**Hand-over after visit: spraying contractor, orchards and terraced fields**

The customer sprays plots that a tractor can't enter, and men with knapsacks do it now. He wants a six-rotor crop spraying drone, ready to fly. We expect to build 300 a year.

What it must do:
- Lift 16 litres (16 kg) of spray, and put it all out in one flight.
- Hover fully loaded for 0.13 h with a quarter of the charge left.
- Run at 44.4 V from packs he already owns: 22.2 V, 22 Ah, 82 x 224 x 68 mm, 2.65 kg each.
- Fly its rows by itself, hold its height over the crop and see what stands ahead.

Limits:
- At most 25 kg dry, batteries included, because two people lift it.
- At most 2.7 m across the turning blades; his terraces are narrow.
- Packed for the road, at most 1.2 x 1.1 m on the floor and 0.75 m high, under the cover of his pickup.
- One person packs it, unpacks it and changes batteries without tools.
- His filling gun has a splash collar 80 mm across, which must go into the filler.

Loads:
- The frame must take 150 N of lift at any one rotor.
- Landings reach 5 g with a full tank.
- On field tracks the packed craft is shaken sideways at 0.5 g, and nothing may swing loose.

It works in spray mist, dust and sun, among farm chemicals, and is hosed down every evening.

We are a small drone builder with an assembly hall, a machine shop and printers. Our usual suppliers cover sheet metal, stamping, welding, forging, castings, extrusions, composites, plastics of every kind, rubber, foam, textiles, circuit boards, heat treatment and finishing.

## Design

## What the brief asks of each rotor

I budget 21.2 kg dry, so take-off is 37.2 kg and each rotor hovers at 37.2 × 9.81 / 6 = 61 N. I expect 4,800 W in loaded hover: 0.13 h uses 624 Wh. One pack holds 488 Wh and two hold 977 Wh, so the craft carries two in series, with 36 % left. The current is 4,800 / 44.4 = 108 A.

Two load cases size the frame:
- **Lift:** 150 N at one rotor.
- **Landing:** 37.2 × 9.81 × 5 / 4 = 456 N on each leg.

## Propellers and span

Hover power falls as the propeller grows. A 24 inch propeller would need about 4,800 × 762 / 610 = 6,000 W and leave only 20 % of the charge. I take 30 inch (762 mm). With the motors 814 mm from the centre, neighbours also stand 814 apart, so their discs clear by 52 mm. The span is 2 × (814 + 381) = 2,390 mm.

## Where everything goes

| Choice | Taken | Alternative | Why it loses |
|---|---|---|---|
| Packing the arms | Fold sideways, 115° | Fold down | Pivot to motor edge is 439 + 45 = 484 mm, but the arm is only 455 above the ground |
| Propellers | Blades fold on the hub | Rigid | Packed and turned outward, a tip reaches 493 + 381 = 874 mm from the centre; turned along the circle, neighbours cross |
| Batteries | In a bay on the tank | Over the centre frame | Plate top at 481 plus 68 is 549 mm; the canopy ends at 542 and would come off at each change |
| Tank | Slung between the legs | Inside the centre frame | The plates are only 46 mm apart |

The filler stands clear of the canopy's nose, which trails in flight, so the gun reaches it from above. Its neck is 93 mm in the bore.

## Arm roots

Each arm starts as an octagonal aluminium stub, 40 across flats with a 1.5 wall, which can't turn in its clamps. Two root clamps, 57 mm apart, hold it between two 3 mm plates. At 150 N the outer clamp carries 150 × 702 / 57 = 1.85 kN. The stub sees about 96 N m at the clamp's edge, or 52 MPa. I estimate a local peak of 480 MPa in the clamps. 6061 yields at about 276. 7075 would leave a margin of only 503 / 480 = 1.05, and a broken clamp drops the craft; I want 1.5. So they are titanium, Ti-6Al-4V, which yields at 828 and stands 828 / 480 = 1.7 times the 150 N. It costs 0.3 kg.

Beyond the hinge runs a 40 x 1.5 round tube: 150 N × 365 mm / 1,683 mm³ = 33 MPa.

## A fold without play

The pivot stands 31 mm beside the arm's axis, which leaves the middle open for the leads. A sleeve with an M48 x 2 thread wedges a tongue of the inner half toward a pad on the outer half, and so draws the stop faces together. An O-ring drags in the locked sleeve to keep it from running back. Nine turns free the arm, and the sleeve stays on its thread.

Folded, the rotors lie 493 mm from the centre. A nylon clip on the neighbour's fixed hinge half snaps over each tube. The arms must fold together in stages, with blades stowed and clips swung out first.

Only friction holds the stowed blades, and the motors under them turn almost freely. So a hook-and-loop strap ties each pair to its arm tube for the road. At 0.5 g a pair pulls with 2 × 0.056 × 9.81 × 0.5 = 0.55 N, which the strap holds easily. In flight it is wound round the tube.

## Drives

Each propeller sits directly on an outrunner of 100 rpm/V. At an estimated 2,900 rpm and 80 % efficiency, hover takes 800 × 0.8 / 304 = 2.1 N m; the motor is rated at 2.5. A 12 mm shaft runs in two sealed 6901 bearings, and the lower one takes the thrust. The 80 A controller lies on the aluminium cover under the motor, which cools it.

The blades swing on steel bushes between hub and strap. A wave washer brakes each with 0.25 N m.

## Spray, sensors and leads

Four nozzles hang under four motors. Their 015 tips pass about 0.6 l/min each at 3 bar, so 16 litres last 6.7 minutes. The pump gives 5 l/min. Silicone roots let the rods yield when they strike something.

One radar looks ahead and one looks down. The satellite receiver, with its compass, stands on an aluminium mast with brass pins and screws, away from iron.

Power and signal leads run inside the arms. A loose coil in each stub holds 70 mm of slack, of which the fold takes 40. Hoses run outside, in clips.

## Materials and processes

| Pieces | Material | Process | What it asks of the shape |
|---|---|---|---|
| Canopy, lower shell | ASA | Vacuum formed, routed | 3° draft, even wall |
| Seam strips | ASA | Injection moulded | Draft both ways from the seam |
| Centre plates | Carbon-fibre epoxy, fibres in four directions | Routed | Flat, round inside corners |
| Deck, battery plate, board sheet | Phenolic laminate | Routed | Flat, round inside corners |
| Legs, skids | Carbon-fibre epoxy | Sawn, drilled | Stock tube |
| Arm tubes, drop rods | Phenolic laminate | Sawn, drilled | Stock tube |
| Stubs | 6063-T6 | Extruded, sawn | One section |
| Root clamps | Ti-6Al-4V | Milled | Open slits |
| Hinges, leg sockets, tees, bearers, hubs | 6061-T6 | Milled, some turned | Few set-ups |
| Motor mounts and caps | A380 | Die cast; 1,800 of each a year | 2° draft, one side core in the mount |
| Blades; clips | PA6-GF30; PA6 | Injection moulded | Draft |
| Grommets, bungs; rod roots | EPDM; silicone | Pressed | Can be stretched off a core |
| Tank | HDPE | Rotation moulded | Even 3 mm wall, large radii |
| Radar bracket, bell lids | 5052-H32 | Laser cut; bracket bent | Flat blank |
| Lock sleeves, motor bells, stator carriers, pod covers, rod adapters | 6061-T6 | Turned, some milled | Round about one axis |
| Motor shafts | 420 stainless | Turned, hardened, ground | Plain round seats |
| Tank necks and caps | HDPE | Turned, threaded | Round about one axis |
| Power board | FR4 | Etched, soldered | Flat outline |
| Hub straps | 6061-T6 | Laser cut, drilled | Flat outline |
| Blade bushes; bearing spacers | 303 stainless; 6061-T6 | Turned, parted off | Plain rings |
| Mast; its clamp, foot and seat | 7075-T6; 6061-T6 | Sawn; milled or turned | Stock rod, plain bores |
| Skid sleeves, controller pad | Foam | Cut | Stock tube and sheet |

Phenolic sheet and tube insulate and machine with ordinary tools, but I allow them only 50 MPa. At 150 N the lower plate sees an estimated 200, four times as much. At 5 g the legs bend at the bearers at 456 N × 78 mm / 464 mm³ = 77, and the skids see about the same. Beside the 4 mm hole for each leg's locating screw it can be three times that, about 230. So these are carbon-fibre epoxy, which breaks at about 450. The upper plate is too, since a stiffer lower one would draw its load. Carbon conducts, so a 1 mm phenolic sheet lies under the power board. Motors' electrical parts, controllers, pump, nozzles, radars, plugs and fittings are bought.

## Building and servicing it

1. Glue the board's sheet to the lower plate. Clamp the stubs and screw them on; add board, lower shell, leg sockets and upper plate.
2. Equip the tank on a stand. Push the legs up through its bearers into the sockets, then add the skids.
3. Fit mast, hinges, tubes, blade straps and drives, and plug in the arm leads.
4. Add flight controller, nozzles, propellers, hoses, canopy and packs.

A drive comes off with four cap screws, once its leads and hose are free. The packs leave toward the tail once straps and plugs are undone.

## Check against the brief

| Target | Verdict |
|---|---|
| 16 litres, 16 kg | To be tested: estimated 17.9 litres to the brim |
| All out in one flight | To be tested: 6.7 of 7.8 minutes by the tips' rating, but a little stays in sump and hoses; we must measure it and ask the customer whether it may |
| 0.13 h, a quarter left | To be tested: 36 % left by estimate, or about 29 % at 24.0 kg dry |
| 44.4 V from his packs | Met: 2 × 22.2 V in series; he must be asked whether his packs have QS10 connectors, or they need new ones |
| 25 kg dry | To be weighed: 21.2 kg budgeted; heavy hinges and drives may bring 24.0 |
| 2.7 m span | Met: 2.39 m |
| Packed 1.2 x 1.1 x 0.75 m | Met: about 1.08 x 0.98 x 0.65 m |
| One person, no tools | To be tested: sleeves, straps and plugs work by hand, but the clips may be too stiff, and one person must bring six arms round in stages |
| 80 mm collar | Met: 93 mm bore |
| 150 N at one rotor | To be tested: an estimated 200 MPa in the lower plate, which breaks at about 450; the root clamps stand 1.7 times the load; hinges and their glued joints still need a sum |
| 5 g landing | To be tested: 77 MPa in the legs at the bearers, up to about 230 beside their screw holes, and about 77 in the skids; both break at about 450 |
| 0.5 g when packed | To be tested: the straps hold each pair of blades against 0.55 N, but the clips' grip on the arms hasn't been calculated and must be before release |
| Flies rows, holds height, sees ahead | To be tested in flight |
| Spray, dust, hosing, sun, farm chemicals | To be tested: the varnished windings lie in open air; the tank's HDPE must be a UV-stabilised grade, and shells, rubbers and hoses need a soak in his chemicals |
| 300 a year | Not shown: the processes suit it, but the hours to mill 3,600 root clamps and assemble 300 craft must be set against what our shop has |

Until centre plates, root clamps, hinges, legs and skids are proof-loaded, the craft isn't cleared to fly. Other weak spots, all still open:
- Wet carbon corrodes aluminium. Epoxy on its cut edges and holes, and anodising on the aluminium, slow this, but the leg joints must be looked at every year.
- A phenolic arm tube bends about 10 mm at 150 N (at 7 GPa). The arm's first mode must be worked out, and the wall thickened if the flight controller can't steady it.
- The clip's 4.5 mm jaw may prove too stiff to snap; then it must be thinner.
- The mast's first mode, about 25 Hz by estimate, is crossed as the rotors start. If the receiver shakes in a run-up, the mast needs damping.
- Blades of glass-filled nylon are less stiff than carbon-filled ones, and need a spin test before the first flight.
- The tank's screwed-in inserts need a pull test and a leak test. Four of them carry the full tank and the packs: at 5 g, 21.3 × 9.81 × 5 / 4 = 261 N each, plus the tank's own weight. So the pull test, too, comes before the first flight.

design.py (build123d, millimetres) builds the pieces and their assembly, and ends with product, the parts list, where each made piece names the folder of its shop programs. Its other words: bodies: what moves as one, the first standing still; joins: how the copies of a body hold; joints: a tree, each at 0 in the pose drawn; stops: copies that meet at the end of a range; followers: pushed along until they touch; cables: drawn only; order: each copy with the way it comes from, and how far; show: about six seconds of the product at work; limbs: a latch, tab or flap that bends as part of its piece; carries: the load of its use; yearly: how many are made in a year; spec: the ratings, loads, sizes and flows of such a product; drives: what moves each axis; tools: tool points with their payload; balances: it walks, flies, swims or balances. Part 1 of 4:

FILE: design.py
"""Six-rotor crop sprayer, 16 litres. The filler end (-y) is called the front; arms count counter-clockwise from the left one (+x).
It sprays flying toward +y: the radar leads, the nozzles trail, and the green lamps lie to starboard."""
import contextlib
import functools
from collections import namedtuple
from math import cos, hypot, pi, radians, sin, tan

from build123d import *


# ---- Layout
ARMS, ARM_STEP, ARM_Z, MOTOR_R = 6, 60, 455, 814
SPRAY_ARMS = (0, 3, 4, 5)
PROP_ANGLES = (85, 168, 16, 111, 78, 119)
FOLD_R, FOLD_Y, FOLD_ANGLE = 375, 31, 115
STOW_ANGLE, FOLDS_AHEAD = 88, (110, 80)  # blades, and the next two arms, when an arm is folded
PITCH = {3: 0.5, 4: 0.7, 5: 0.8, 6: 1, 8: 1.25}  # ISO 261 coarse threads
CLEAR = {3: 3.4, 4: 4.5, 5: 5.5, 6: 6.6}  # ISO 273 medium clearance holes
LEAD_IN = 0.5
SEAT_FIT, GLUE_GAP = 0.05, 0.1  # play on the diameter of turned seats
TUBE_FIT, TUBE_GAP, STUB_FIT, STUB_GAP = 0.2, 0.3, 0.3, 0.4  # play of clamps and of bonded sockets on stock: tubes +-0.1, extrusion +-0.25

# ---- Canopy and lower shell; heights from the seam, which lies on the arms' axes
BODY_PLAN = [(62.2, 177.7), (122.8, 142.7), (162, 58), (185, 35)]  # one quarter
NOSE_Y, TAIL_Y = -BODY_PLAN[0][1], 199  # the nose is flat from arm to arm, the tail is pointed
BODY_FACE, BODY_CORNER, BODY_DRAFT = 185, 8, 3
CANOPY_WALL, SHELL_WALL, SEAM_GAP, EAVES_R = 1.5, 1.5, 1.2, 3
CANOPY_ROWS = [  # y, crown z, x and z of the spine's edge, z at the eaves
    (-190, 28, 64, 47, 4), (-147, 56, 57, 62, 17), (-86, 78, 48, 76, 27), (-23, 87, 45, 82, 28), (31, 87, 44, 81, 28),
    (75, 81, 46, 76, 26), (123, 69, 52, 66, 20), (176, 48, 61, 51, 8), (210, 30, 66, 39, 0)]
UPPER_RIB = [  # y, x and z of its edge, in stretches that meet at sharp breaks
    [(-190, 78, 39), (-157, 84, 51), (-79, 97, 68), (0, 107, 70)], [(0, 107, 70), (42, 85, 76)], [(42, 85, 76), (102, 83, 68), (167, 74, 51), (210, 72, 37)]]
LOWER_RIB = [[(-190, 102, 28), (-140, 116, 43), (-70, 135, 55), (0, 152, 53)], [(0, 152, 53), (50, 135, 57), (102, 118, 53), (149, 104, 43), (210, 90, 24)]]
UPPER_STEP, LOWER_STEP, RIB_FADE = (3.5, 11), (8, 12), 0.6  # width and drop of each rib's flank; the upper one loses this share toward the ends
CANOPY_EAVES, CANOPY_ARCH, CANOPY_BLEND, CROWN_BLEND = 200, 0.03, 1.5, 9  # the middle tier rises by CANOPY_ARCH of its width
SHELL_SIDE, SHELL_DEPTH, SHELL_CHINE = 32, 41.5, 12
NOTCH, NOTCH_R = 48, 5
LEG_WINDOW = (37.8, 37, 3.5)  # a leg socket fills it to 0.5 all round, which drains the shell
POWER_PORT, SIGNAL_PORT, LAMP_PORT = (112, 0, 36), (69, 40, 26), (10, 112, 6)  # x, y, diameter
SIGNAL_LEADS = [(0, -5, 4), (5.5, -1, 3), (3, 5, 3.5), (-3, 5, 3.5), (-5.5, -1, 3)]  # x, y and diameter in the signal port
SERVICE_PORT = (0, 0, 40)  # for the key that undoes the ring lugs
RIM_SCREWS, RIM_SCREW_Z = ((0, 0.63), (2, 0.65)), 5  # side of the plan, and share of its length
STRIP_T, STRIP_RIB, STRIP_LAP, STRIP_END, STRIP_BOSS, STRIP_DRAFT = 2, 1, 9, 26, (6, 6), 1  # it ends STRIP_END beside an arm's axis
GROMMET_FLANGE, GROMMET_R, GROMMET_T = 55, 10, 3
GROMMET_NECK, GROMMET_LIP, GROMMET_GRIP = 4.8, (0.8, 1.5), 0.4

# ---- Tank, rotation moulded for this yearly number, in the craft's coordinates
TANK_WALL, TANK_ROUND, TANK_FLOOR, TANK_TOP = 3, 16, 100, 300
TANK_SIDES = (-90, -57, 0, 20, 90)  # the way that front, cheek, flank, hip and tail face in plan
BELLY_ROWS = [  # z, how far each side stands from the middle, and the radii of the four corners between the sides
    (TANK_FLOOR, 134, 152, 98, 130, 176, 30, 30, 160, 30), (115, 143, 164, 121, 147, 181, 46, 46, 200, 34), (140, 154, 177, 144, 165, 188, 66, 66, 220, 36),
    (175, 168, 191, 162, 180, 197, 70, 70, 220, 34), (226, 186, 209, 171, 193, 209, 36, 36, 160, 24)]
SHOULDER_ROWS = [BELLY_ROWS[-1], (TANK_TOP, 160, 172, 130, 161, 182, 20, 20, 100, 20)]
TUNNEL_W, TUNNEL_Z, TUNNEL_END, LOBE_R = 84, 122, -36, 16  # the pump lies in a tunnel between the belly's two lobes
BOWL_D, BOWL_Z, BOWL_DRAFT = 72, 86, 15  # the sump round the outlet
TANK_PARTING = 224
FILLER_AT, FILLER_LEAN, FILLER_HOLE = (0, -256, 295), 8, 98
SPOUT_ROWS = [(108, -128, -20, 48), (140, -194, -30, 68), (180, -246, -50, 80), (224, -294, -84, 82),
              (255, -317, -125, 73), (280, -322, -160, 67), (316, -318, -186, 63)]  # z, front y, rear y, half width
BAY, BAY_Y, BAY_FLOOR, BAY_GATE = (186, 282), 20, 256, 110  # battery bay, and the width of its rear gate
GUTTER_W, GUTTER_Y, GUTTER_DEPTH, GUTTER_FALL = 20, -90, 10, 0.01  # drains the bay through the gate
LEDGE_X, LEDGE_Z, LEDGE_W = 138, 232, 104
HOLLOW_R, RIM_R, SPOUT_BLEND = 6, 6, 30
OUTLET_Y, OUTLET_HOLE = 45, 36
BEARER_BOLT, BEARER_SLOT, BEARER_WASHER = (152, 35), (12, 7.5), (6.4, 18, 1.6)  # the slots take 1 % of scatter in the moulding
TRAY_SCREW = (60, 123)  # from the middle of the bay
PUMP_SCREWS, RADAR_SCREWS = (31, (-104, -56)), (40, (116, 156))  # x, and the rows in y
TAIL_INSERTS = (43, (204, 162))  # spare: x, and the rows in z
INSERTS = {4: (8, 10, 2.5, 6.5), 6: (12, 18, 4, 10)}  # thread: outside diameter, length, outer pitch and hole

# ---- Blade, 30 x 9 inch; x runs from the pivot
BLADE_PIVOT, BLADE_ROOT_D, BLADE_ROOT_T, BLADE_HOLE = 25, 24, 6, 10
BLADE_BUSH_D, BLADE_BOLT_HOLE, BLADE_SPRING, SPRING_GAP = 9.8, 5.1, (10.5, 20), 1  # the wave washer as fitted
BLADE_ROWS = [  # x, leading edge y, trailing edge y, thickness, pitch angle, rise
    (6, 9, -9, 5, 0, 0), (16, 10, -10, 5, 1, 0), (30, 11, -14, 5, 7, 0), (48, 15, -24, 5, 15, -1), (68, 18, -33, 4.5, 18, -1),
    (92, 20, -38, 4.2, 17, -0.5), (130, 20, -37, 3.9, 14.5, 0), (175, 18, -34, 3.5, 12, 1), (220, 16, -29, 3, 10, 2),
    (265, 13, -24, 2.6, 8.5, 3.5), (310, 10, -18, 2.2, 7.5, 5), (338, 7, -14, 1.9, 7, 6), (356, 3, -11, 1.6, 7, 6.5)]
BLADE_CAMBER, CAMBER_FROM = 0.05, 68  # share of the chord, and where it is reached
BLADE_EDGE, BLADE_SWING = 0.9, [-135, 146]  # a blade swings until it meets its fellow's root
AEROFOIL = [(0, 0), (0.04, 0.45), (0.14, 0.84), (0.32, 1), (0.6, 0.78), (1, 0)]  # share of the chord and of the thickness

# ---- Centre frame
FRAME_T, PLATE_T = 3, 2  # the two centre plates; the deck and the battery plate
PLATE_INSET, PLATE_CORNER = 8, 6
OPENING_R, NOSE_NOTCH = 94, (35, 142)
TERMINAL_WINDOW, SIGNAL_HOLE, LAMP_HOLE = (56, 52, 4), 22, 8
SADDLE_X, SADDLE_SCREW_Y, SADDLE_EAR, MAIN_LEAD = 76, 17, 3, (10, 6, 7)  # the leads' diameter, y, and depth under the plate
CLAMP_R, CLAMP_T, CLAMP_W, CLAMP_H, CLAMP_SCREW_Y = (112, 169), 12, 52, 46, 22
CLAMP_LUG, CLAMP_PINCH_Y, SLIT = (39.5, 20), 35.2, 2
DECK, DECK_SCREW, DECK_POST = (216, 96, 16), (100, 34), 8
DECK_SLOT, DECK_SLOT_X, DECK_SLOT_Y = (26, 6), (44, 76), (-24, -12, 12, 24)
SHELL_SCREW, SHELL_POST = (36, 88), 14
BOARD_FLATS, BOARD_CORNER, BOARD_T, BOARD_POST, BOARD_SCREW = 120, 26, 2, 8, (48, 28)
SHEET_T, SHEET_HOLE = 1, 8  # it insulates the carbon plate under the board; the holes pass the board's posts
SOCKET_R, AUX_Y, TERMINAL_Y, TERMINAL = 46, 52, 12, (16, 15)
PLUS_MINUS = (-1, 1)  # sides in y of an AMASS XT90PW-M or XT30PW-F whose mouth points to +x; minus lies at the cut corners
XT90_PINS, XT30_PINS, TERMINAL_PINS = (10.9, 3.8), (5, 1.9), (5.5, 3)  # pitch and hole
XT90_LUGS, XT30_LUGS = (18.9, 1.5, 9.4), (11, 1, 5)  # mounting lugs of AMASS XT90PW and XT30PW: pitch, hole, and how far ahead of the pins
XT90, XT30, QS10 = (22, 11, 20, 10), (11, 6, 12, 6), (34, 16, 26, 14)  # keyed plugs: width, height, length and nose
MODULE_Y, GOVERNOR, GOVERNOR_HOLES, POWER_MODULE = 150, (47, 34, 24), 57, (44, 34, 15)
CONTROLLER, PAD_T, RECEIVER, RECEIVER_Y = (47, 72, 15), 3, (44, 30, 13), -125
LOWER_Z, UPPER_Z = ARM_Z - CLAMP_H / 2, ARM_Z + CLAMP_H / 2  # inner faces of the plates

# ---- Stub and fold; x runs outward from the pivot's station
STUB_FLATS, STUB_WALL, STUB_CORNER, STUB_START, STUB_L = 40, 1.5, 5.5, 104, 250
ROOT_D, ROOT_FLATS, ROOT_X, ROOT_SCREWS, CABLE_BORE = 49, 48, (-69, -18), (-58, -29), 30
KNUCKLE_H, KNUCKLE_R, BUTT = 36, 10, 9  # the stop faces lie BUTT from the pivot
CABLE_POCKET, CABLE_POCKET_X = (25, 29, 6.5), -15  # the leads bend toward the pivot here: reach, height and corner; floor
CABLE_EDGE = 1  # chamfer of every edge that the leads bend over
TONGUE_Y, TONGUE_GAP, CONE_X, CONE_D, PAD_ANGLE, HINGE_PLAY = -14, 0.3, (21, 33), (50, 48.4), 60, 0.1
FORK_H, FORK_SIDE, FORK_WEB, FORK_END, FORK_NECK, FORK_FLOOR = 49, -26, 19, 74, 45.4, 11
SLEEVE_THREAD, SLEEVE_PITCH, THREAD_X, THREAD_RELIEF = 48, 2, (37, 58), 45  # M48 x 2
SLEEVE_D, SLEEVE_STEP, SLEEVE_END, SLEEVE_TURNS = 54, 63, 75, 9
SLEEVE_BORE, O_RING, O_RING_X, O_RING_GROOVE = 45.8, (42, 2.5), 65, 3.3  # the ring is squeezed by 24 %
FLUTES, FLUTE_D, FLUTE_DEPTH, FLUTE_START = 12, 13, 0.9, 29
PIVOT, PIVOT_THREAD, PIVOT_HEAD = (5.97, 45), (5, 9.5), (10, 4.5)  # shoulder screw 6 f9: diameters and lengths
PIVOT_HOLE, PIVOT_SINK, PIVOT_BOSS = 6, (10.5, 1), (14, 6.5)
FORK_CORNER = 6  # clears the clip's bolt as the arm folds
CLIP_W, CLIP_T, CLIP_DRAFT = 12, 4.5, 1
CLIP_AT, CLIP_LUG, CLIP_HOLES = (-2, FORK_SIDE - CLIP_W / 2), (11, 14), (4.1, 4.3)  # its bolt; width and height of the root's lug; holes in lug and ears
CLIP_SHANK, CLIP_NECK, CLIP_HEEL = (-12, -42), 22, 2  # the shank tapers between these x, from the knuckle's height to the neck's
CLIP_WRAP, CLIP_TIP, CLIP_PRELOAD = 16, (18, 20.4, 1.8), 0.5  # degrees of the upper jaw past the tube's middle; reach, height and thickness of a jaw's tip
CLIP_LIFT = 2.2  # degrees that the upper jaw bends as the tube goes in: 0.8 at its lip, at 0.7 % strain
WAFFLE, WAFFLE_X, WAFFLE_RIB, WAFFLE_WEB = (8, 9), -23.5, 2, 3  # three by three pockets in both sides of the shank
EAR_WALL, EAR_BOSS = 2.5, 8.5  # the ears are cored out round the bolt
TUBE_D, TUBE_WALL, TUBE_L = 40, 1.5, 380
BLADE_STRAP_R, BLADE_STRAP_TURNS = 598, 3  # wound round the tube in flight; on the road it ties the stowed blades
HOSE_CLIP_R, CLIP_EYE, LEG_CLIP_Z = 522, 8, (150, 275)  # the eye lies CLIP_EYE off the tube; heights for hoses and for leads
SLACK_COIL, BRAID = (12.5, 138, 68), (10, -75, 70)  # radius, start and pitch; the leads' braided sleeve: diameter and ends
ARM_LEADS = [(-6, 4.5), (6, 4.5), (0, 2.5)]  # y and diameter of plus, minus and signal in bung and bush
BUNG_L, BUNG_WALL, BUSH_L, RUBBER_FLANGE, RUBBER_GRIP = 7, 2, 5, 1.5, 0.6

# ---- Drive; z from the arm's axis, x from the rotor's
POD_D, POD_WALL, POD_Z, DECK_T, CAST_DRAFT = 90, 2.5, (-16, 8), 3.5, 2
CRADLE_D, CRADLE_X, CRADLE_WALL = 46, (-98, -48), 2.5
RAMP, PEG_D, PEG_H, PEG_X = (4, 2.2), 6, 2.5, -73  # length and rise of the ramp at the cradle's end; the peg stands in a hole of the tube
CAP_SCREWS_X, CAP_SCREW_Y, CAP_W, CAP_GAP, CAP_EAR, MOUNT_EAR = (-82, -72), 26.5, 62, 0.3, 5, 6
POD_WINDOW, POD_WINDOW_Z = (24, 13, 3), -5  # passes the XT90 plug
PHASE_X, PHASE_SLOT, PHASE_NOSE = 31, (20, 7), 12
COVER_D, COVER_T, COVER_PAD, COVER_SCREW_R, COVER_BOSS = 88, 2, (44, 3), 39, 8
CARRIER_SCREW_R, CARRIER_PILOT, CARRIER_FLANGE, STATOR_BORE = 20, 28, 50, 30
CARRIER_VENT, CARRIER_VENT_R = 24, 29
STATOR_D, STATOR_Z, SLOTS, MAGNETS, AIR_GAP = 81, (15, 35), 36, 42, 0.5
BEARING, BEARING_Z, PRELOAD_RING = (12, 24, 6), (6, 29), (20, 23.6, 1)  # 6901-2RS; the wave washer as fitted
JOURNAL_D, SEAT_D = 11.99, (23.99, 24.02)  # g5 shaft; the lower bearing is fast in K7, the upper one slides in G7
BELL_D, RING_BORE, RING_Z, BELL_TOP, BELL_BOSS, HUB_Z = 89, 86, (10.5, 39), 44, 40, 45
VANES, VANE_W, VANE_H = 8, 6, 2.5
BELL_WINDOW, BELL_WINDOW_R, LID_T, LID_SCREW_R = 16, 30.5, 1, 33
SHAFT_HEAD, SHAFT_PRESS, SHAFT_WASHER = (16, 2), 0.04, (5.3, 15, 1.2)
HUB_D, HUB_FOOT, HUB_BAR, HUB_WAIST, HUB_SCREW = 38, 4, (8.5, 12), 18, (7, 14)
STRAP_T, SHIM_T, SHIM_D = 3, 0.5, 22
ESC, ESC_X, LAMP_X = (54, 40, 11), 9, -33

# ---- Drop rods; z from the underside of the pod
ADAPTER_D, ADAPTER_T, ADAPTER_SCREW_Y, ADAPTER_SPIGOT = 38, 3.5, 15.5, 20
ROD_D, ROD_WALL, ROD_Z, ROD_SLOT, ROD_SLOT_Z = 16, 1.5, (-175, -31), (26, 8), -78
BOOT_D, BOOT_L, BOOT_GRIP = (24, 22), 55, 0.6
BARB, PIP_Z, PIP_HOLE = (0.6, 4), -46, 5

# ---- Landing gear
LEG_D, LEG_WALL, LEG_Y, SPLAY, LUG_ROOT = 20, 2, 65, 20, 6.3
SKID_X, SKID_L, FOAM_D, FOAM_L = 269, 472, 36, 150
TEE_D, TEE_FLATS, TEE_L, TEE_H, TEE_FLOOR, TEE_LUG, TEE_PINCH = 27, 25, 36, 46, 12, (10, 22, 10), 18.3
SOCKET_D, SOCKET_FLAT, SOCKET_FLANGE, SOCKET_Z = 27, 13, (34, 36), (-58, -19, -25)  # mouth, floor, underside of the flange
SOCKET_SCREW, SOCKET_LUG, SOCKET_PINCH, SOCKET_PIN_Z = (9, 13), (12, 23.5, 12), 19, -40
BEARER_H, BEARER_BAR, BEARER_RING, BEARER_LUG, BEARER_PINCH = 14, 10, (32, 26), (12, 23), 18
SHELF, SHELF_T, STRAP_SLOT, STRAP_SLOT_X = (46, 90), 4, (29, 4.4), -12

# ---- Tank fittings, battery, pump and radars
FILLER_THREAD, FILLER_PITCH, FILLER_TURNS, NECK_Z, NECK_BORE, NECK_FLANGE = 108, 3, 7, (3, 9, 23), 93, 116
CAP_D, CAP_Z, CAP_GRIPS, CAP_GRIP_D, CAP_PANELS, VENT_HOLE = 122, (5, 20, 25, 30), 12, 20, 6, 12
OUTLET_THREAD, OUTLET_PITCH, SPUD_Z, SPUD_BORE, SUMP_D, SUMP_Z = 42, 2, (3, 7, 17.8), 30, 52, (5, 16, 20, 23, 33)
SUMP_WELL, SUMP_GRIPS, SUMP_GRIP_D, SUMP_GRIP_DEPTH, SUMP_GRIP_Z = 33, 8, 14, 2.5, 9  # the well leaves a narrow land on the seal
G14, G14_PITCH, SEAL_T = 13.157, 1.337, 2.5  # ISO 228 G1/4
TRAY, TRAY_POST, TRAY_VENT, TRAY_VENTS = (180, 264, 8), 3, (46, 5), range(-44, 45, 22)
TRAY_HOLE, PACK_STOP = 10, (20, 12, 1.5)  # the holes take 1 % of scatter in the moulding; diameter, height and steel base of a buffer
PACK, PACK_LEAD, PACK_STRAPS_Y, WEBBING = (82, 224, 68), 8.5, (-72, 72), (24, 1.2)
PUMP_AXIS_Z, PUMP_Y, PUMP_PORT_Y, PUMP_FOOT, PUMP_HEAD_SCREW = 70, (-165, -142, -108, -42), -126, 4, 13
BRACKET_T, BRACKET_W, BRACKET_Y, BRACKET_H, BRACKET_BEND = 2, 96, (106, 205), 40, 2
RADAR, RADAR_Z, RADAR_SCREW, ALTIMETER = (72, 30, 72), 104, (24, 128), (64, 70, 20)
FLOW_METER_AT, MAIN_TEE_AT, UNION_AT, SIDE_TEE_AT, MAIN_PLUG_AT = (100, -50, 40), (-170, -45, 46), (-104, -110, 48), (170, -96, 275), (118, 88, 328)

# ---- Aerials and mast
AERIAL_AT, AERIAL_HOLE, AERIAL_L, AERIAL_LEAN = (86, -31), 6.5, 102, 9
MAST_ARM, MAST_R, MAST_CLAMP_T, MAST_PAD, MAST_TIE_Z = 1, 226, 16, 28, 110
MAST_LUG, MAST_PINCH_Y = 10, 30
MAST_FOOT_H, MAST_SOCKET, MAST_D, MAST_L, MAST_SEAT = 24, 10, 4, 153, (30, 13)  # first mode 25 Hz, under the rotors' 35 to 68
MAST_SPIGOT, MAST_PIN, SEAT_T, GNSS_SCREW_R = (7, 7), 1.5, 2.5, 10.5
GNSS, STATUS_LAMP, SMA = (62, 15), (26, 26, 7), (6.35, 0.706)  # SMA bulkhead thread 1/4-36

X, Y, Z = Vector(1, 0, 0), Vector(0, 1, 0), Vector(0, 0, 1)
BOTH = (1, -1)
ON = (Align.CENTER, Align.CENTER, Align.MIN)
UNDER = (Align.CENTER, Align.CENTER, Align.MAX)
Bore = namedtuple("Bore", "at along d depth kind", defaults=("drill",))  # kind: drill, ream, tap (through) or blind (tapped)
TAP_RUNOUT, DRILL_POINT = 2, 140  # pitches of core hole under a blind thread; degrees


def sind(angle):
    return sin(radians(angle))


def cosd(angle):
    return cos(radians(angle))


def tand(angle):
    return tan(radians(angle))


def polar(r, angle, z=0):
    return (r * cosd(angle), r * sind(angle), z)


def corners(x, y):
    return [(x, y), (-x, y), (-x, -y), (x, -y)]


def polygon(points, plane=Plane.XY, radius=0, inset=0):
    """A closed outline, moved in by inset, with rounded corners."""
    with BuildSketch(plane) as sketch:
        with BuildLine():
            Polyline(*(shifted(points, inset) if inset else points), close=True)
        make_face()
        if radius:
            fillet(sketch.vertices(), radius)
    return sketch.sketch


def shifted(points, by):
    """The corners of an outline whose sides have moved to their left."""
    out = []
    for before, at, after in zip(points[-1:] + points[:-1], points, points[1:] + points[:1]):
        a, b = (Z.cross(Vector(q) - Vector(p)).normalized() for p, q in ((before, at), (at, after)))
        out.append(tuple(Vector(at) + (a + b) * (by / (1 + a.dot(b))))[:2])
    return out


def turned(profile, axis=Axis.Z, mode=Mode.ADD):
    """Revolves (radius, position) corners about Z or X."""
    revolve(polygon(profile, Plane.XZ if axis == Axis.Z else Plane.YX), axis, mode=mode)


def solid_profile(outside):
    return [(0, outside[0][1]), *outside, (0, outside[-1][1])]


def block(xs, ys, zs, radius=0, mode=Mode.ADD):
    """A block between limits, with rounded upright edges."""
    extrude(polygon([(xs[0], ys[0]), (xs[1], ys[0]), (xs[1], ys[1]), (xs[0], ys[1])], Plane.XY.offset(zs[0]), radius), zs[1] - zs[0], dir=Z, mode=mode)


def rod(at, along, d, length, mode=Mode.ADD):
    add(Solid.make_cylinder(d / 2, length, Plane(at, z_dir=along)), mode=mode)


def drill(bores):
    for at, along, d, depth, kind in bores:
        rod(at, along, d, depth, Mode.SUBTRACT)
        if kind == "blind":
            core, deep = d - PITCH[d], depth + TAP_RUNOUT * PITCH[d]
            rod(at, along, core, deep, Mode.SUBTRACT)
            add(Solid.make_cone(core / 2, 0, core / 2 / tand(DRILL_POINT / 2), Plane(Vector(at) + along * deep, z_dir=along)), mode=Mode.SUBTRACT)


def hollow_corners(face):
    """The inside corners of an outline, which a cutter leaves round."""
    def hollow(vertex):
        at = Vector(vertex)
        ways = [edge.tangent_at(t) * (1 - 2 * t) for edge in face.edges() for t in (0, 1) if (edge.position_at(t) - at).length < 1e-4]
        return (ways[0] + ways[1]).length > 0.05 and not face.is_inside(at + (ways[0] + ways[1]).normalized() * 0.05)

    return [vertex for vertex in face.vertices() if hollow(vertex)]


def facing(at, way):
    """The place of a fastener whose +z points that way."""
    return Plane(at, z_dir=way).location


def between(rows, x):
    """A row on smooth curves through the given rows, which never overshoot them."""
    rates = [[(v - u) / (b[0] - a[0]) for u, v in zip(a, b)] for a, b in zip(rows, rows[1:])]
    slopes = [rates[0], *([2 * p * q / (p + q) if p * q > 0 else 0 for p, q in zip(a, b)] for a, b in zip(rates, rates[1:])), rates[-1]]
    k = max(i for i in range(len(rows) - 1) if rows[i][0] <= x)
    h = rows[k + 1][0] - rows[k][0]
    t = (x - rows[k][0]) / h
    return [(1 + 2 * t) * (1 - t) ** 2 * a + t * (1 - t) ** 2 * h * p + t * t * (3 - 2 * t) * b + t * t * (t - 1) * h * q
            for a, b, p, q in zip(rows[k], rows[k + 1], slopes[k], slopes[k + 1])]


# ---------------------------------------------------------------- Canopy and lower shell
def body_plan():
    half = [(x, -y) for x, y in BODY_PLAN] + BODY_PLAN[::-1]
    return half + [(0, TAIL_Y)] + [(-x, -y) for x, y in half]


def body_ring(z, inset):
    return polygon(body_plan(), Plane.XY.offset(z), BODY_CORNER, inset)


def canopy_section(y, wall):
    _, crown, x0, z0, eaves_z = between(CANOPY_ROWS, y)
    (_, x1, z1), (_, x2, z2) = (between(next(rows for rows in rib if y <= rows[-1][0]), y) for rib in (UPPER_RIB, LOWER_RIB))
    drop = UPPER_STEP[1] * (1 - RIB_FADE * (y / CANOPY_ROWS[-1][0]) ** 2)
    half = [(CANOPY_EAVES, -20), (CANOPY_EAVES, eaves_z), (x2 + LOWER_STEP[0], z2 - LOWER_STEP[1]), (x2, z2),
            (x1 + UPPER_STEP[0], z1 - drop), (x1, z1), ((x0 + x1) / 2, (z0 + z1) / 2 + CANOPY_ARCH * (x1 - x0)), (x0, z0)]
    points = [Vector(x, y, z) for x, z in shifted(half + [(0, crown)] + [(-x, z) for x, z in half[::-1]], wall)]
    edges, last, arched = [], points[0], (len(half) - 2, len(half) + 2)
    for k, at in enumerate(points[1:] + points[:1], 1):
        if k in arched:
            continue
        blended, blend = 2 <= k < len(points) - 2, CROWN_BLEND if k == len(half) else CANOPY_BLEND
        start, end = (at + (points[k + s] - at).normalized() * blend for s in (-1, 1)) if blended else (at, at)
        edges.append(Edge.make_spline([last, points[k - 1], start], parameters=[0, 1, 2]) if k - 1 in arched else Edge.make_line(last, start))
        if blended:
            edges.append(Edge.make_bezier(start, at, end))
        last = end
    return Wire(edges)


def canopy_roof(wall):
    """Lofted from break to break of the ribs."""
    with BuildPart() as roof:
        for (start, *_), *_, (end, *_) in UPPER_RIB:
            count = max((end - start) // 15, 3)
            add(Solid.make_loft([canopy_section(start + (end - start) * k / count, wall) for k in range(count + 1)]))
    return roof.part


def eaves(part):
    """The edges at which the roof meets the drafted sides."""
    drafted = {}
    for face in part.faces():
        for edge in face.edges():
            drafted.setdefault(edge, set()).add(abs(face.normal_at(edge @ 0.5).Z - sind(BODY_DRAFT)) < 0.02)
    return [edge for edge, kinds in drafted.items() if len(kinds) == 2 and (edge @ 0.5).Z > RIM_SCREW_Z]


@functools.cache
def canopy_form(wall=0, below=0):
    """The canopy as a solid, or the room under its wall."""
    roof = canopy_roof(wall)
    with BuildPart() as form:
        loft([body_ring(z, wall + z * tand(BODY_DRAFT)) for z in (-below, 100)], ruled=True)
        add(roof, mode=Mode.INTERSECT)
        fillet(eaves(form.part), EAVES_R - wall)
    return form.part


@functools.cache
def shell_form(wall=0, above=0):
    """The lower shell as a solid, or the room inside its wall."""
    side = SHELL_SIDE - 0.4 * wall
    with BuildPart() as form:
        loft([body_ring(above, wall - above * tand(BODY_DRAFT)), body_ring(-side, wall + side * tand(BODY_DRAFT)),
              body_ring(wall - SHELL_DEPTH, SHELL_CHINE + 0.4 * wall)], ruled=True)
    return form.part


def rim_places():
    """On the seam's outer edge at each canopy screw: x points out, z up."""
    places = []
    for side, share in RIM_SCREWS:
        for sx, sy in corners(1, 1):
            quarter = [Vector(0, TAIL_Y if sy > 0 else NOSE_Y), *(Vector(sx * x, sy * y) for x, y in BODY_PLAN)]
            a, b = quarter[side:side + 2]
            places.append(Plane(a + (b - a) * share, x_dir=Z.cross(b - a) * (sx * sy), z_dir=Z).location)
    return places


RIM_SCREW = Pos(-RIM_SCREW_Z * tand(BODY_DRAFT), 0, RIM_SCREW_Z) * Rot(0, 90 - BODY_DRAFT, 0)


def under(place, d, depth, kind="drill", proud=0):
    """The hole for a fastener at that place."""
    plane = Plane(place)
    return Bore(plane.origin + plane.z_dir * proud, -plane.z_dir, d, depth + proud, kind)


def canopy_point(x, y):
    """The point of the middle tier over (x, y)."""
    arch = canopy_section(y, 0).edges().filter_by(GeomType.BSPLINE).sort_by(Axis.X)[-1]
    return Vector(arch.intersect(Plane.YZ.offset(x)).vertices()[0])


def aerial_places():
    """Square on the canopy's skin; x points outboard."""
    x, y = AERIAL_AT
    at = canopy_point(x, y)
    normal = (canopy_point(x + 1, y) - at).cross(canopy_point(x, y + 1) - at)
    return [Plane((s * at.X, at.Y, at.Z), x_dir=(s * normal.Z, 0, -normal.X), z_dir=(s * normal.X, normal.Y, normal.Z)).location for s in BOTH]


def canopy_bores():
    return [under(p * RIM_SCREW, CLEAR[3], 4, proud=0.5) for p in rim_places()] + [under(p, AERIAL_HOLE, 4, proud=0.5) for p in aerial_places()]


def cut_arm_notches():
    for k in range(ARMS):
        face = Plane(Rot(0, 0, k * ARM_STEP) * Plane.YZ.offset(BODY_FACE).location)
        extrude(polygon(corners(NOTCH / 2, NOTCH / 2), face, NOTCH_R), 6, both=True, mode=Mode.SUBTRACT)


def make_canopy():
    outside, room, bores = canopy_form(0, -SEAM_GAP), canopy_form(CANOPY_WALL, 1), canopy_bores()
    with BuildPart() as canopy:
        add(outside)
        add(room, mode=Mode.SUBTRACT)
        cut_arm_notches()
        drill(bores)
    return canopy.part


def leg_windows():
    return corners(leg_x(ARM_Z - SHELL_DEPTH + SHELL_WALL / 2), LEG_Y)


def make_lower_shell():
    outside, room = shell_form(), shell_form(SHELL_WALL, 1)
    with BuildPart() as shell:
        add(outside)
        add(room, mode=Mode.SUBTRACT)
        cut_arm_notches()
        with BuildSketch(Plane.XY.offset(-SHELL_DEPTH)):
            with Locations(*leg_windows()):
                RectangleRounded(*LEG_WINDOW)
            for x, y, d in (POWER_PORT, SIGNAL_PORT, LAMP_PORT, SERVICE_PORT):
                with Locations((x, y)):
                    Circle(d / 2)
        extrude(amount=SHELL_DEPTH - SHELL_SIDE + 2, mode=Mode.SUBTRACT)
        drill(SHELL_BORES)
    return shell.part


# ---------------------------------------------------------------- Tank
FILLER = Pos(FILLER_AT) * Rot(FILLER_LEAN, 0, 0)


def pebble(faces, radius, grown):
    """The solid inside the faces and their mirror images, with rounded edges, grown all round."""
    with BuildPart() as core:
        Box(1200, 1200, 1200)
        for (x, y, z), (nx, ny, nz) in faces:
            for s in BOTH if nx else (1,):
                split(bisect_by=Plane((s * x, y, z), z_dir=(s * nx, ny, nz)).offset(-radius), keep=Keep.BOTTOM)
        offset(amount=radius + grown, kind=Kind.ARC)
    return core.part


def under_wall(rows, z, wall):
    """The sizes at that height, each with the level thickness of a wall that slopes as it does."""
    low, high = between(rows, max(z - 1, rows[0][0])), between(rows, z + 1)
    return [(size, wall * hypot(1, (b - a) / (high[0] - low[0]))) for size, a, b in zip(between(rows, z), low, high)][1:]


def tank_section(rows, z, wall):
    sizes = under_wall(rows, z, wall)
    sides = [(way, size - thick) for way, (size, thick) in zip(TANK_SIDES, sizes)]
    half = [((d * sind(b) - e * sind(a)) / sind(b - a), (e * cosd(a) - d * cosd(b)) / sind(b - a)) for (a, d), (b, e) in zip(sides, sides[1:])]
    with BuildSketch(Plane.XY.offset(z)) as section:
        Polygon(*half, *((-x, y) for x, y in half[::-1]), align=None)
        for (x, y), (radius, _), (_, a), (_, b) in zip(half, sizes[len(sides):], sizes, sizes[1:]):
            fillet([section.vertices().sort_by_distance((s * x, y))[0] for s in BOTH], radius - (a + b) / 2)
    return section.sketch


def hull_form(wall):
    """A round belly under sloping shoulders."""
    floor, waist, top = TANK_FLOOR + wall, BELLY_ROWS[-1][0], TANK_TOP - wall
    belly = [tank_section(BELLY_ROWS, floor + (waist - floor) * (k / 6) ** 1.5, wall) for k in range(7)]
    rim = tank_section(SHOULDER_ROWS, top, wall)
    with BuildPart() as hull:
        loft(belly)
        loft([belly[-1], rim], ruled=True)
        fillet(hull.edges().filter_by(lambda edge: abs((edge @ 0).Z - (edge @ 1).Z) < 0.01), TANK_ROUND - wall)
    return hull.part


def bowl_form(wall):
    with BuildPart() as bowl:
        with BuildSketch(Plane((0, OUTLET_Y, BOWL_Z + wall))):
            Circle(BOWL_D / 2 - wall * tand(45 - BOWL_DRAFT / 2))
        extrude(amount=2 * (TANK_FLOOR - BOWL_Z), taper=-BOWL_DRAFT)
        fillet(bowl.edges().sort_by(Axis.Z)[0], RIM_R + 2 - wall)
    return bowl.part


def spout_section(z, wall):
    front, rear, half = (size + s * thick for s, (size, thick) in zip((1, -1, -1), under_wall(SPOUT_ROWS, z, wall)))
    return Wire(Edge.make_ellipse((rear - front) / 2, half, Plane((0, (front + rear) / 2, z), x_dir=Y, z_dir=Z)))


def spout_form(wall):
    low, high = SPOUT_ROWS[0][0] + wall, SPOUT_ROWS[-1][0]
    return Solid.make_loft([spout_section(low + (high - low) * k / 12, wall) for k in range(13)])


def tank_inserts():
    """Thread and place of each brass insert."""
    def on_tail(x, z):
        low, y, high = (between(BELLY_ROWS, z + rise)[len(TANK_SIDES)] for rise in (-1, 0, 1))
        return facing((x, y, z), (0, 2, low - high))

    return ([(6, Pos(x, y, LEDGE_Z) * Rot(0, 0, 90)) for x, y in corners(*BEARER_BOLT)] + [(4, Pos(x, BAY_Y + y, BAY_FLOOR)) for x, y in corners(*TRAY_SCREW)]
            + [(4, facing((s * x, y, z), -Z)) for (x, rows), z in ((PUMP_SCREWS, TUNNEL_Z), (RADAR_SCREWS, TANK_FLOOR)) for y in rows for s in BOTH]
            + [(4, on_tail(s * TAIL_INSERTS[0], z)) for z in TAIL_INSERTS[1] for s in BOTH])


def creases(part, rim):
    """The edges at which two faces meet at an angle, but for those in the plane of the rim."""
    normals = {}
    for face in part.faces():
        for edge in face.edges():
            normals.setdefault(edge, []).append(face.normal_at(edge.position_at(0.5)))
    return [edge for edge, (first, *others) in normals.items() if others and first.dot(others[0]) < 0.99 and abs(rim.to_local_coords(edge @ 0.5).Z) > 0.01]


@functools.cache
def tank_form(wall=0):
    """The tank as it leaves the mould, or the room inside its wall."""
    floor = ((0, 0, BAY_FLOOR), (0, 0, -1))
    sky = ((0, 0, TANK_TOP + 40), (0, 0, 1))
    bay = [floor, sky, ((BAY[0] / 2, 0, BAY_FLOOR), (20, 0, -1)), *(((0, BAY_Y + s * BAY[1] / 2, BAY_FLOOR), (0, 20 * s, -1)) for s in BOTH)]
    gate = [((0, 0, BAY_FLOOR + 16), (0, 0, -1)), sky, ((BAY_GATE / 2, 0, BAY_FLOOR + 16), (10, 0, -7)), ((0, 100, 0), (0, -1, 0)), ((0, 260, 0), (0, 1, 0))]
    ledge = [((0, 0, LEDGE_Z), (0, 0, -1)), sky, ((LEDGE_W / 2, 0, LEDGE_Z), (20, 0, -1)), ((0, LEDGE_X, LEDGE_Z), (0, -20, -6)), ((0, 220, 0), (0, 1, 0))]
    gutter = [((0, GUTTER_Y, BAY_FLOOR - GUTTER_DEPTH), (0, -GUTTER_FALL, -1)), sky, ((GUTTER_W / 2, 0, BAY_FLOOR - GUTTER_DEPTH), (10, 0, -7)),
              ((0, GUTTER_Y, BAY_FLOOR - GUTTER_DEPTH), (0, -10, -7)), gate[-1]]
    tunnel = pebble([((0, 0, TUNNEL_Z), (0, 0, 1)), ((0, 0, BOWL_Z), (0, 0, -1)), ((TUNNEL_W / 2, 0, TUNNEL_Z), (10, 0, 6)),
                     ((0, TUNNEL_END, TUNNEL_Z), (0, 10, 6)), ((0, -260, 0), (0, -1, 0))], HOLLOW_R, wall)
    masses, bowl, rim = [hull_form(wall), spout_form(wall)], bowl_form(wall), Plane(FILLER).offset(-wall)
    hollows = [pebble(bay, HOLLOW_R, wall), pebble(gate, HOLLOW_R, wall), pebble(gutter, HOLLOW_R, wall),
               *(pebble(ledge, HOLLOW_R, wall).rotate(Axis.Z, 90 * s) for s in BOTH)]
    with BuildPart() as form:
        for mass in masses:
            add(mass)
        fillet(creases(form.part, Plane.XY.offset(SPOUT_ROWS[-1][0])), SPOUT_BLEND + wall)
        split(bisect_by=rim, keep=Keep.BOTTOM)
        add(bowl)
        fillet(creases(form.part, rim), HOLLOW_R + wall)
        add(tunnel, mode=Mode.SUBTRACT)
        fillet(creases(form.part, rim), LOBE_R - wall)
        for hollow in hollows:
            add(hollow, mode=Mode.SUBTRACT)
        fillet(creases(form.part, rim), RIM_R - wall)
        for thread, place in tank_inserts():
            _, length, _, hole = INSERTS[thread]
            pin = Solid.make_cylinder(hole / 2 + wall, length + 3 + wall, Plane(place).offset(-length - 2 - wall))
            add(pin.fillet(wall + 0.5, [pin.edges().sort_by(Axis(place))[0]]) if wall else pin, mode=Mode.SUBTRACT)
    return form.part


TANK_BORES = [under(FILLER, FILLER_HOLE, TANK_WALL + 1, proud=1), Bore((0, OUTLET_Y, BOWL_Z - 1), Z, OUTLET_HOLE, TANK_WALL + 2)]


def make_tank():
    outside, room = tank_form(), tank_form(TANK_WALL)
    with BuildPart() as tank:
        add(outside)
        add(room, mode=Mode.SUBTRACT)
        drill(TANK_BORES)
    return tank.part


# ---------------------------------------------------------------- Blades
def blade_chords(hand):
    """Leading edge, trailing edge and thickness at each station; hand is 1 for a counter-clockwise rotor."""
    return [(*(Vector(x, hand * y, rise + y * tand(angle)) for y in (lead, trail)), thick) for x, lead, trail, thick, angle, rise in BLADE_ROWS]


def camber(lead, trail):
    """How far the middle of the mean line stands over the chord."""
    return BLADE_CAMBER * (trail - lead).length * min(lead.X / CAMBER_FROM, 1)


def aerofoil(lead, trail, thick):
    sides = [[lead + (trail - lead) * u + Z * (4 * u * (1 - u) * camber(lead, trail) + s * (BLADE_EDGE + (thick - BLADE_EDGE) * t) / 2) for u, t in AEROFOIL] for s in BOTH]
    upper, lower = (Edge.make_spline(side, parameters=[u ** 0.7 for u, _ in AEROFOIL]) for side in sides)
    return Wire([upper, Edge.make_line(sides[0][-1], sides[1][-1]), lower, Edge.make_line(sides[1][0], sides[0][0])])


@functools.cache
def make_blade_ccw():
    r, hole, half = BLADE_ROOT_D / 2, BLADE_HOLE / 2, BLADE_ROOT_T / 2
    with BuildPart() as blade:
        turned([(hole, -half), (r - 0.05, -half), (r + 0.05, half), (hole, half)])
        add(Solid.make_loft([aerofoil(*chord) for chord in blade_chords(1)]))
    return blade.part


def make_blade_cw():
    other = make_blade_ccw()
    with BuildPart() as blade:
        mirror(other, Plane.XZ)
    return blade.part


# ---------------------------------------------------------------- Centre frame
def arm_frame(k):
    return Pos(0, 0, ARM_Z) * Rot(0, 0, k * ARM_STEP)


def leg_frame(side, y=0):
    """On the skid's axis: z runs up the leg, x points outboard."""
    return Rot(0, 0, 90 - 90 * side) * Pos(SKID_X, y, FOAM_D / 2) * Rot(0, -SPLAY, 0)


def leg_x(z):
    return SKID_X - (z - FOAM_D / 2) * tand(SPLAY)


def spot(place, x=0, y=0, z=0):
    return (place * Pos(x, y, z)).position


def octagon(flats, x):
    """The stub's section, grown to that width over the flats."""
    points = [polar(flats / 2 / cosd(22.5), 22.5 + 45 * k)[:2] for k in range(8)]
    return polygon(points, Plane.YZ.offset(x), STUB_CORNER + (flats - STUB_FLATS) / 2)


def cut_stub_seat(x, depth, play):
    """The octagonal seat from its mouth at x, with a lead-in."""
    way = 1 if depth > 0 else -1
    extrude(octagon(STUB_FLATS + play, x), abs(depth), dir=X * way, mode=Mode.SUBTRACT)
    loft([octagon(STUB_FLATS + play + 2 * LEAD_IN, x), octagon(STUB_FLATS + play, x + way * LEAD_IN)], ruled=True, mode=Mode.SUBTRACT)


LEG_REACH = (LOWER_Z - FRAME_T - FOAM_D / 2) / cosd(SPLAY)  # from the skid's axis to the lower plate
LEG_L = LEG_REACH + SOCKET_Z[1] - TEE_FLOOR
CLAMP_SPOTS = [tuple(spot(arm_frame(k), r, s * CLAMP_SCREW_Y))[:2] for k in range(ARMS) for r in CLAMP_R for s in BOTH]
PINCH_SPOTS = [tuple(spot(arm_frame(k), CLAMP_R[0], CLAMP_PINCH_Y))[:2] for k in range(ARMS)]
SOCKET_SPOTS = [(x + dx, y + dy) for x, y in corners(leg_x(LOWER_Z - FRAME_T), LEG_Y) for dx, dy in corners(*SOCKET_SCREW)]


def through(spots, d, top=PLATE_T, depth=None, kind="drill"):
    return [Bore((x, y, top), -Z, d, depth or top, kind) for x, y, *_ in spots]


def bolt_circle(r, first=45, count=4):
    return [polar(r, first + k * 360 / count) for k in range(count)]


GOVERNOR_SPOTS, SADDLE_SPOTS = [(s * GOVERNOR_HOLES / 2, -MODULE_Y) for s in BOTH], [(SADDLE_X, s * SADDLE_SCREW_Y) for s in BOTH]
LOWER_PLATE_BORES = (through(CLAMP_SPOTS + SOCKET_SPOTS, CLEAR[4], FRAME_T)
                     + through(corners(*BOARD_SCREW) + corners(*SHELL_SCREW) + GOVERNOR_SPOTS + SADDLE_SPOTS, CLEAR[3], FRAME_T))
UPPER_PLATE_BORES = through(CLAMP_SPOTS + PINCH_SPOTS, CLEAR[4], FRAME_T) + through(corners(*DECK_SCREW), CLEAR[3], FRAME_T)
DECK_BORES = through(corners(*DECK_SCREW), CLEAR[3])
SHELL_BORES = [Bore((x, y, -SHELL_DEPTH), Z, CLEAR[3], SHELL_WALL) for x, y in corners(*SHELL_SCREW)]


def make_lower_plate():
    with BuildPart() as plate:
        extrude(polygon(body_plan(), radius=PLATE_CORNER, inset=PLATE_INSET), FRAME_T, dir=Z)
        with BuildSketch():
            RectangleRounded(*TERMINAL_WINDOW)
            with Locations(SIGNAL_PORT[:2]):
                Circle(SIGNAL_HOLE / 2)
            with Locations(LAMP_PORT[:2]):
                Circle(LAMP_HOLE / 2)
        extrude(amount=FRAME_T, mode=Mode.SUBTRACT)
        drill(LOWER_PLATE_BORES)
    return plate.part


def make_upper_plate():
    half, y = NOSE_NOTCH
    outline = shifted(body_plan(), PLATE_INSET) + [(-half, -y), (half, -y)]
    with BuildPart() as plate:
        extrude(polygon(outline, radius=PLATE_CORNER), FRAME_T, dir=Z)
        extrude(polygon([p[:2] for p in bolt_circle(OPENING_R, 0, 12)], radius=PLATE_CORNER), FRAME_T, dir=Z, mode=Mode.SUBTRACT)
        with BuildSketch():  # lets the key reach the outer pinch screws
            with PolarLocations(CLAMP_R[1] + 15, ARMS):
                with Locations((0, CLAMP_PINCH_Y)):
                    SlotCenterToCenter(30, 5)
        extrude(amount=FRAME_T, mode=Mode.SUBTRACT)
        drill(UPPER_PLATE_BORES)
    return plate.part


def make_deck():
    with BuildPart() as deck:
        with BuildSketch():
            RectangleRounded(*DECK)
            with Locations(*[(s * x, y) for s in BOTH for x in DECK_SLOT_X for y in DECK_SLOT_Y]):
                SlotOverall(*DECK_SLOT, mode=Mode.SUBTRACT)
            with Locations(*[(s * DECK_SLOT_X[1], 0) for s in BOTH]):
                SlotOverall(DECK_SLOT[0], 10, mode=Mode.SUBTRACT)
            with Locations(*corners(SIGNAL_PORT[0], DECK[1] / 2)):
                Circle(17, mode=Mode.SUBTRACT)
        extrude(amount=PLATE_T)
        drill(DECK_BORES)
    return deck.part


def board_outline():
    """A hexagon with a side toward each arm, and its corners cut."""
    return [tuple(spot(Rot(0, 0, k * ARM_STEP), BOARD_FLATS / 2, s * BOARD_CORNER))[:2] for k in range(ARMS) for s in (-1, 1)]


def socket_pins(r, angle, pitch):
    """The plus and the minus pin of a socket that points outward."""
    return [tuple(spot(Rot(0, 0, angle), r, s * pitch / 2))[:2] for s in PLUS_MINUS]


DRIVE_PINS = [socket_pins(SOCKET_R, k * ARM_STEP, XT90_PINS[0]) for k in range(ARMS)]
AUX_PINS = [socket_pins(AUX_Y, 90 * s, XT30_PINS[0]) for s in BOTH]
DRIVE_LUGS = [socket_pins(SOCKET_R + XT90_LUGS[2], k * ARM_STEP, XT90_LUGS[0]) for k in range(ARMS)]
AUX_LUGS = [socket_pins(AUX_Y + XT30_LUGS[2], 90 * s, XT30_LUGS[0]) for s in BOTH]
SUPPLY_PINS = [[(i * TERMINAL_PINS[0], s * TERMINAL_Y + j * TERMINAL_PINS[0]) for i in (0, -1, 1) for j in (0, -1, 1)] for s in BOTH]


def make_distribution_board():
    with BuildPart() as board:
        extrude(polygon(board_outline()), BOARD_T, dir=Z)
        drill(through(corners(*BOARD_SCREW), 3.2, BOARD_T))
        for parts, (_, hole, *_) in ((DRIVE_PINS, XT90_PINS), (DRIVE_LUGS, XT90_LUGS), (AUX_PINS, XT30_PINS), (AUX_LUGS, XT30_LUGS), (SUPPLY_PINS, TERMINAL_PINS)):
            drill(through([pin for pins in parts for pin in pins], hole, BOARD_T))
    return board.part


def make_board_sheet():
    """Glued to the lower plate, whose carbon conducts."""
    with BuildPart() as sheet:
        extrude(polygon(board_outline()), SHEET_T, dir=Z)
        with BuildSketch():
            RectangleRounded(*TERMINAL_WINDOW)
        extrude(amount=SHEET_T, mode=Mode.SUBTRACT)
        drill(through(corners(*BOARD_SCREW), SHEET_HOLE, SHEET_T))
    return sheet.part


def make_controller_pad():
    with BuildPart() as pad:
        with BuildSketch():
            RectangleRounded(CONTROLLER[0] - 4, CONTROLLER[1] - 4, 4)
        extrude(amount=PAD_T)
    return pad.part


def pinch(at, along, thread, width):
    """A screw across a slit: free in the near jaw, tapped in the far one."""
    return [Bore(at, along, CLEAR[thread], width / 2), Bore(at, along, thread, width, "tap")]


ROOT_CLAMP_BORES = ([Bore((0, y, z), Z * (-2 * z / CLAMP_H), 4, 9.5, "blind") for y, z in corners(CLAMP_SCREW_Y, CLAMP_H / 2)]
                    + pinch((0, CLAMP_PINCH_Y, CLAMP_LUG[1] / 2), -Z, 4, CLAMP_LUG[1]) + [Bore((0, -CLAMP_W / 2, 0), Y, 3, (CLAMP_W - STUB_FLATS) / 2, "tap")])


def make_root_clamp():
    with BuildPart() as clamp:
        with BuildSketch(Plane.YZ) as face:
            Rectangle(CLAMP_W, CLAMP_H)
            Rectangle(*CLAMP_LUG, align=(Align.MIN, Align.CENTER))
            fillet(hollow_corners(face.face()), STUB_CORNER)
        extrude(amount=CLAMP_T / 2, both=True)
        cut_stub_seat(CLAMP_T / 2, -CLAMP_T, STUB_FIT)
        block((-CLAMP_T, CLAMP_T), (0, CLAMP_LUG[0]), (-SLIT / 2, SLIT / 2), mode=Mode.SUBTRACT)
        drill(ROOT_CLAMP_BORES)
    return clamp.part


PIN_HOLE = 3.2  # takes the tip of an M3 locating screw
STUB_BORES = ([Bore((r - STUB_START, -STUB_FLATS / 2, 0), Y, PIN_HOLE, 3) for r in CLAMP_R]
              + [Bore((FOLD_R + x - STUB_START, s * STUB_FLATS / 2, 0), Y * -s, PIN_HOLE, 3) for x in ROOT_SCREWS for s in BOTH])


def make_stub():
    with BuildPart() as stub:
        extrude(octagon(STUB_FLATS, 0), STUB_L, dir=X)
        extrude(octagon(STUB_FLATS - 2 * STUB_WALL, 0), STUB_L, dir=X, mode=Mode.SUBTRACT)
        drill(STUB_BORES)
    return stub.part


def make_arm_grommet():
    with BuildPart() as grommet:
        with BuildSketch(Plane.YZ):
            RectangleRounded(GROMMET_FLANGE, GROMMET_FLANGE, GROMMET_R)
        extrude(amount=GROMMET_T)
        fillet(grommet.edges().group_by(Axis.X)[-1], 2)
        with BuildSketch(Plane.YZ):
            RectangleRounded(NOTCH, NOTCH, NOTCH_R)
        extrude(amount=-GROMMET_NECK)
        with BuildSketch(Plane.YZ.offset(-GROMMET_NECK)):  # the lip behind the shells' wall
            RectangleRounded(NOTCH + 2 * GROMMET_LIP[0], NOTCH + 2 * GROMMET_LIP[0], NOTCH_R + GROMMET_LIP[0])
        extrude(amount=GROMMET_LIP[1])
        extrude(octagon(STUB_FLATS - GROMMET_GRIP, -GROMMET_NECK), GROMMET_NECK + GROMMET_T, dir=X, mode=Mode.SUBTRACT)
    return grommet.part

def cut_lead_holes(length):
    for y, d in ARM_LEADS:
        rod((-RUBBER_FLANGE, y, 0), X, d, RUBBER_FLANGE + length, Mode.SUBTRACT)


def make_stub_bung():
    """Shuts the stub against water and grips the arm's leads; the knife slit through which they go in is left out"""
    outside = STUB_FLATS - 2 * STUB_WALL + RUBBER_GRIP
    with BuildPart() as bung:
        extrude(octagon(STUB_FLATS, 0), RUBBER_FLANGE, dir=-X)
        extrude(octagon(outside, 0), BUNG_L, dir=X)
        chamfer(bung.edges().group_by(Axis.X)[-1], 0.8)
        extrude(octagon(outside - 2 * BUNG_WALL, 0), BUNG_L, dir=X, mode=Mode.SUBTRACT)
        with BuildSketch(Plane.YZ):
            SlotCenterToCenter(2 * ARM_LEADS[1][0], ARM_LEADS[1][1] + 2 * BUNG_WALL)
        extrude(amount=BUNG_L)
        cut_lead_holes(BUNG_L)
    return bung.part


STRIP_FACE = SHELL_WALL + GLUE_GAP
FLIPS = [Rot(0, 0, 0), Rot(0, 0, 180), Rot(180, 0, 0), Rot(0, 180, 0)]


def strip_screws(k):
    """The canopy screws between arm k and the next."""
    return [place for place in rim_places() if 0 < X.get_signed_angle(place.position, Z) % 360 - k * ARM_STEP < ARM_STEP]


def strip_bores(k, sides):
    screws = [Pos(-RIM_SCREW_Z * tand(BODY_DRAFT), 0, s * (RIM_SCREW_Z - SEAM_GAP / 2)) * Rot(0, 90 - s * BODY_DRAFT, 0) for s in sides]
    return [under(place * at * Pos(0, 0, -STRIP_FACE), 2.3, STRIP_BOSS[0] + 0.2, proud=0.1) for place in strip_screws(k) for at in screws]


RIM_STRIP_BORES, END_STRIP_BORES, NOSE_STRIP_BORES = strip_bores(0, BOTH), strip_bores(1, (1,)), strip_bores(4, (1,))  # a rim strip fits either way up


def strip_moulding(k):
    """Bonded into the lower shell from arm to arm, it laps the seam and takes the canopy's screws. Its rib fills the seam"""
    heights, turn = (-STRIP_LAP, 0, STRIP_LAP), Rot(0, 0, k * ARM_STEP)
    sector = [polar(STRIP_END / sind(ARM_STEP / 2), ARM_STEP / 2), (300, STRIP_END), tuple(spot(Rot(0, 0, ARM_STEP), 300, -STRIP_END))]
    with BuildPart() as strip:
        loft([body_ring(z, STRIP_FACE + abs(z) * tand(BODY_DRAFT)) for z in heights], ruled=True)
        extrude(body_ring(0, 0), STRIP_RIB / 2, both=True)
        loft([body_ring(z, STRIP_FACE + STRIP_T - abs(z) * tand(STRIP_DRAFT)) for z in heights], ruled=True, mode=Mode.SUBTRACT)
        extrude(polygon([p[:2] for p in sector], Plane(turn)), STRIP_LAP + 1, both=True, mode=Mode.INTERSECT)
        for place in strip_screws(k):
            with BuildSketch(Plane(place * Pos(-STRIP_FACE - STRIP_BOSS[0], 0))):
                Rectangle(STRIP_BOSS[0] - 1, STRIP_BOSS[1], align=(Align.MIN, Align.CENTER))
            extrude(amount=STRIP_LAP - 1, both=True, taper=STRIP_DRAFT)
    return strip.part


def drilled(blank, bores):
    with BuildPart() as piece:
        add(blank)
        drill(bores)
    return piece.part


def make_rim_strip():
    return drilled(strip_moulding(0), RIM_STRIP_BORES)


def make_end_strip():
    return drilled(strip_moulding(1), END_STRIP_BORES)


def make_nose_strip():
    return drilled(strip_moulding(4), NOSE_STRIP_BORES)


# ---------------------------------------------------------------- Folding joint
STUB_END = STUB_START + STUB_L - FOLD_R
CONE = [(CONE_D[0] / 2, CONE_X[0]), (CONE_D[1] / 2, CONE_X[1])]
ROOT_INSIDE = [(CABLE_BORE / 2 + 2 * CABLE_EDGE, BUTT), (CABLE_BORE / 2 + CABLE_EDGE, BUTT - CABLE_EDGE), (CABLE_BORE / 2 + CABLE_EDGE, CABLE_POCKET_X),
               (CABLE_BORE / 2, CABLE_POCKET_X - CABLE_EDGE), (CABLE_BORE / 2, STUB_END - 1)]
HINGE_ROOT_BORES = ([Bore((0, FOLD_Y, KNUCKLE_H / 2), -Z, PIVOT_HOLE, KNUCKLE_H, "ream")]
                    + [Bore((x, s * ROOT_FLATS / 2, 0), Y * -s, 3, (ROOT_FLATS - STUB_FLATS) / 2, "tap") for x in ROOT_SCREWS for s in BOTH])
CLIP_LUG_BORES = through([CLIP_AT], CLIP_HOLES[0], CLIP_LUG[1] / 2, CLIP_LUG[1])


def make_hinge_root():
    side, corner = -CONE_D[0] / 2, FOLD_Y + BUTT * tand(FOLD_ANGLE / 2)
    with BuildPart() as root:
        # The sleeve wedges this tongue toward the pad on the far side of the fork, which draws the stop faces together.
        turned([(TUBE_D / 2 + TONGUE_GAP, BUTT), (-side, BUTT), *CONE, (TUBE_D / 2 + TONGUE_GAP, CONE_X[1])], Axis.X)
        block((BUTT, CONE_X[1]), (side - 1, TONGUE_Y), (-KNUCKLE_H / 2, KNUCKLE_H / 2), mode=Mode.INTERSECT)
        # The knuckle's two flats stop the fork, open and folded.
        with BuildSketch() as plan:
            Polygon((ROOT_X[1], side - 1), (BUTT, side - 1), (BUTT, corner), (ROOT_X[1], corner - (BUTT - ROOT_X[1]) * tand(FOLD_ANGLE - 90)), align=None)
            fillet(plan.vertices().sort_by(Axis.Y)[-1], KNUCKLE_R)
        extrude(amount=KNUCKLE_H / 2, both=True)
        with BuildSketch(Plane.YZ.offset(ROOT_X[0])):
            Circle(ROOT_D / 2)
            Rectangle(ROOT_FLATS, 2 * ROOT_D, mode=Mode.INTERSECT)
        extrude(amount=ROOT_X[1] - ROOT_X[0])
        cut_stub_seat(ROOT_X[0], STUB_END - ROOT_X[0], STUB_GAP)
        with BuildSketch(Plane.YZ.offset(CABLE_POCKET_X)):
            RectangleRounded(*CABLE_POCKET, align=(Align.MIN, Align.CENTER))
        extrude(amount=BUTT - CABLE_POCKET_X, mode=Mode.SUBTRACT)
        chamfer(root.edges(Select.LAST).group_by(Axis.X)[-1], CABLE_EDGE)
        turned(solid_profile(ROOT_INSIDE), Axis.X, Mode.SUBTRACT)
        with BuildSketch():
            with Locations(CLIP_AT):
                Circle(CLIP_LUG[0] / 2)
                Rectangle(CLIP_LUG[0], CLIP_W / 2, align=(Align.CENTER, Align.MIN))
        extrude(amount=CLIP_LUG[1] / 2, both=True)
        drill(HINGE_ROOT_BORES + CLIP_LUG_BORES)
    return root.part


TUBE_PIN_X = (FORK_FLOOR + FORK_WEB) / 2
FORK_OUTSIDE = [(CONE_D[0] / 2, FORK_WEB), *CONE, (THREAD_RELIEF / 2, CONE_X[1]), (THREAD_RELIEF / 2, THREAD_X[0]), (SLEEVE_THREAD / 2, THREAD_X[0]),
                (SLEEVE_THREAD / 2, THREAD_X[1] - 1.3), (FORK_NECK / 2, THREAD_X[1]), (FORK_NECK / 2, FORK_END - LEAD_IN), (FORK_NECK / 2 - LEAD_IN, FORK_END)]
FORK_BORE, GROOVE_X = TUBE_D + TUBE_GAP, (O_RING_X - O_RING_GROOVE / 2, O_RING_X + O_RING_GROOVE / 2)
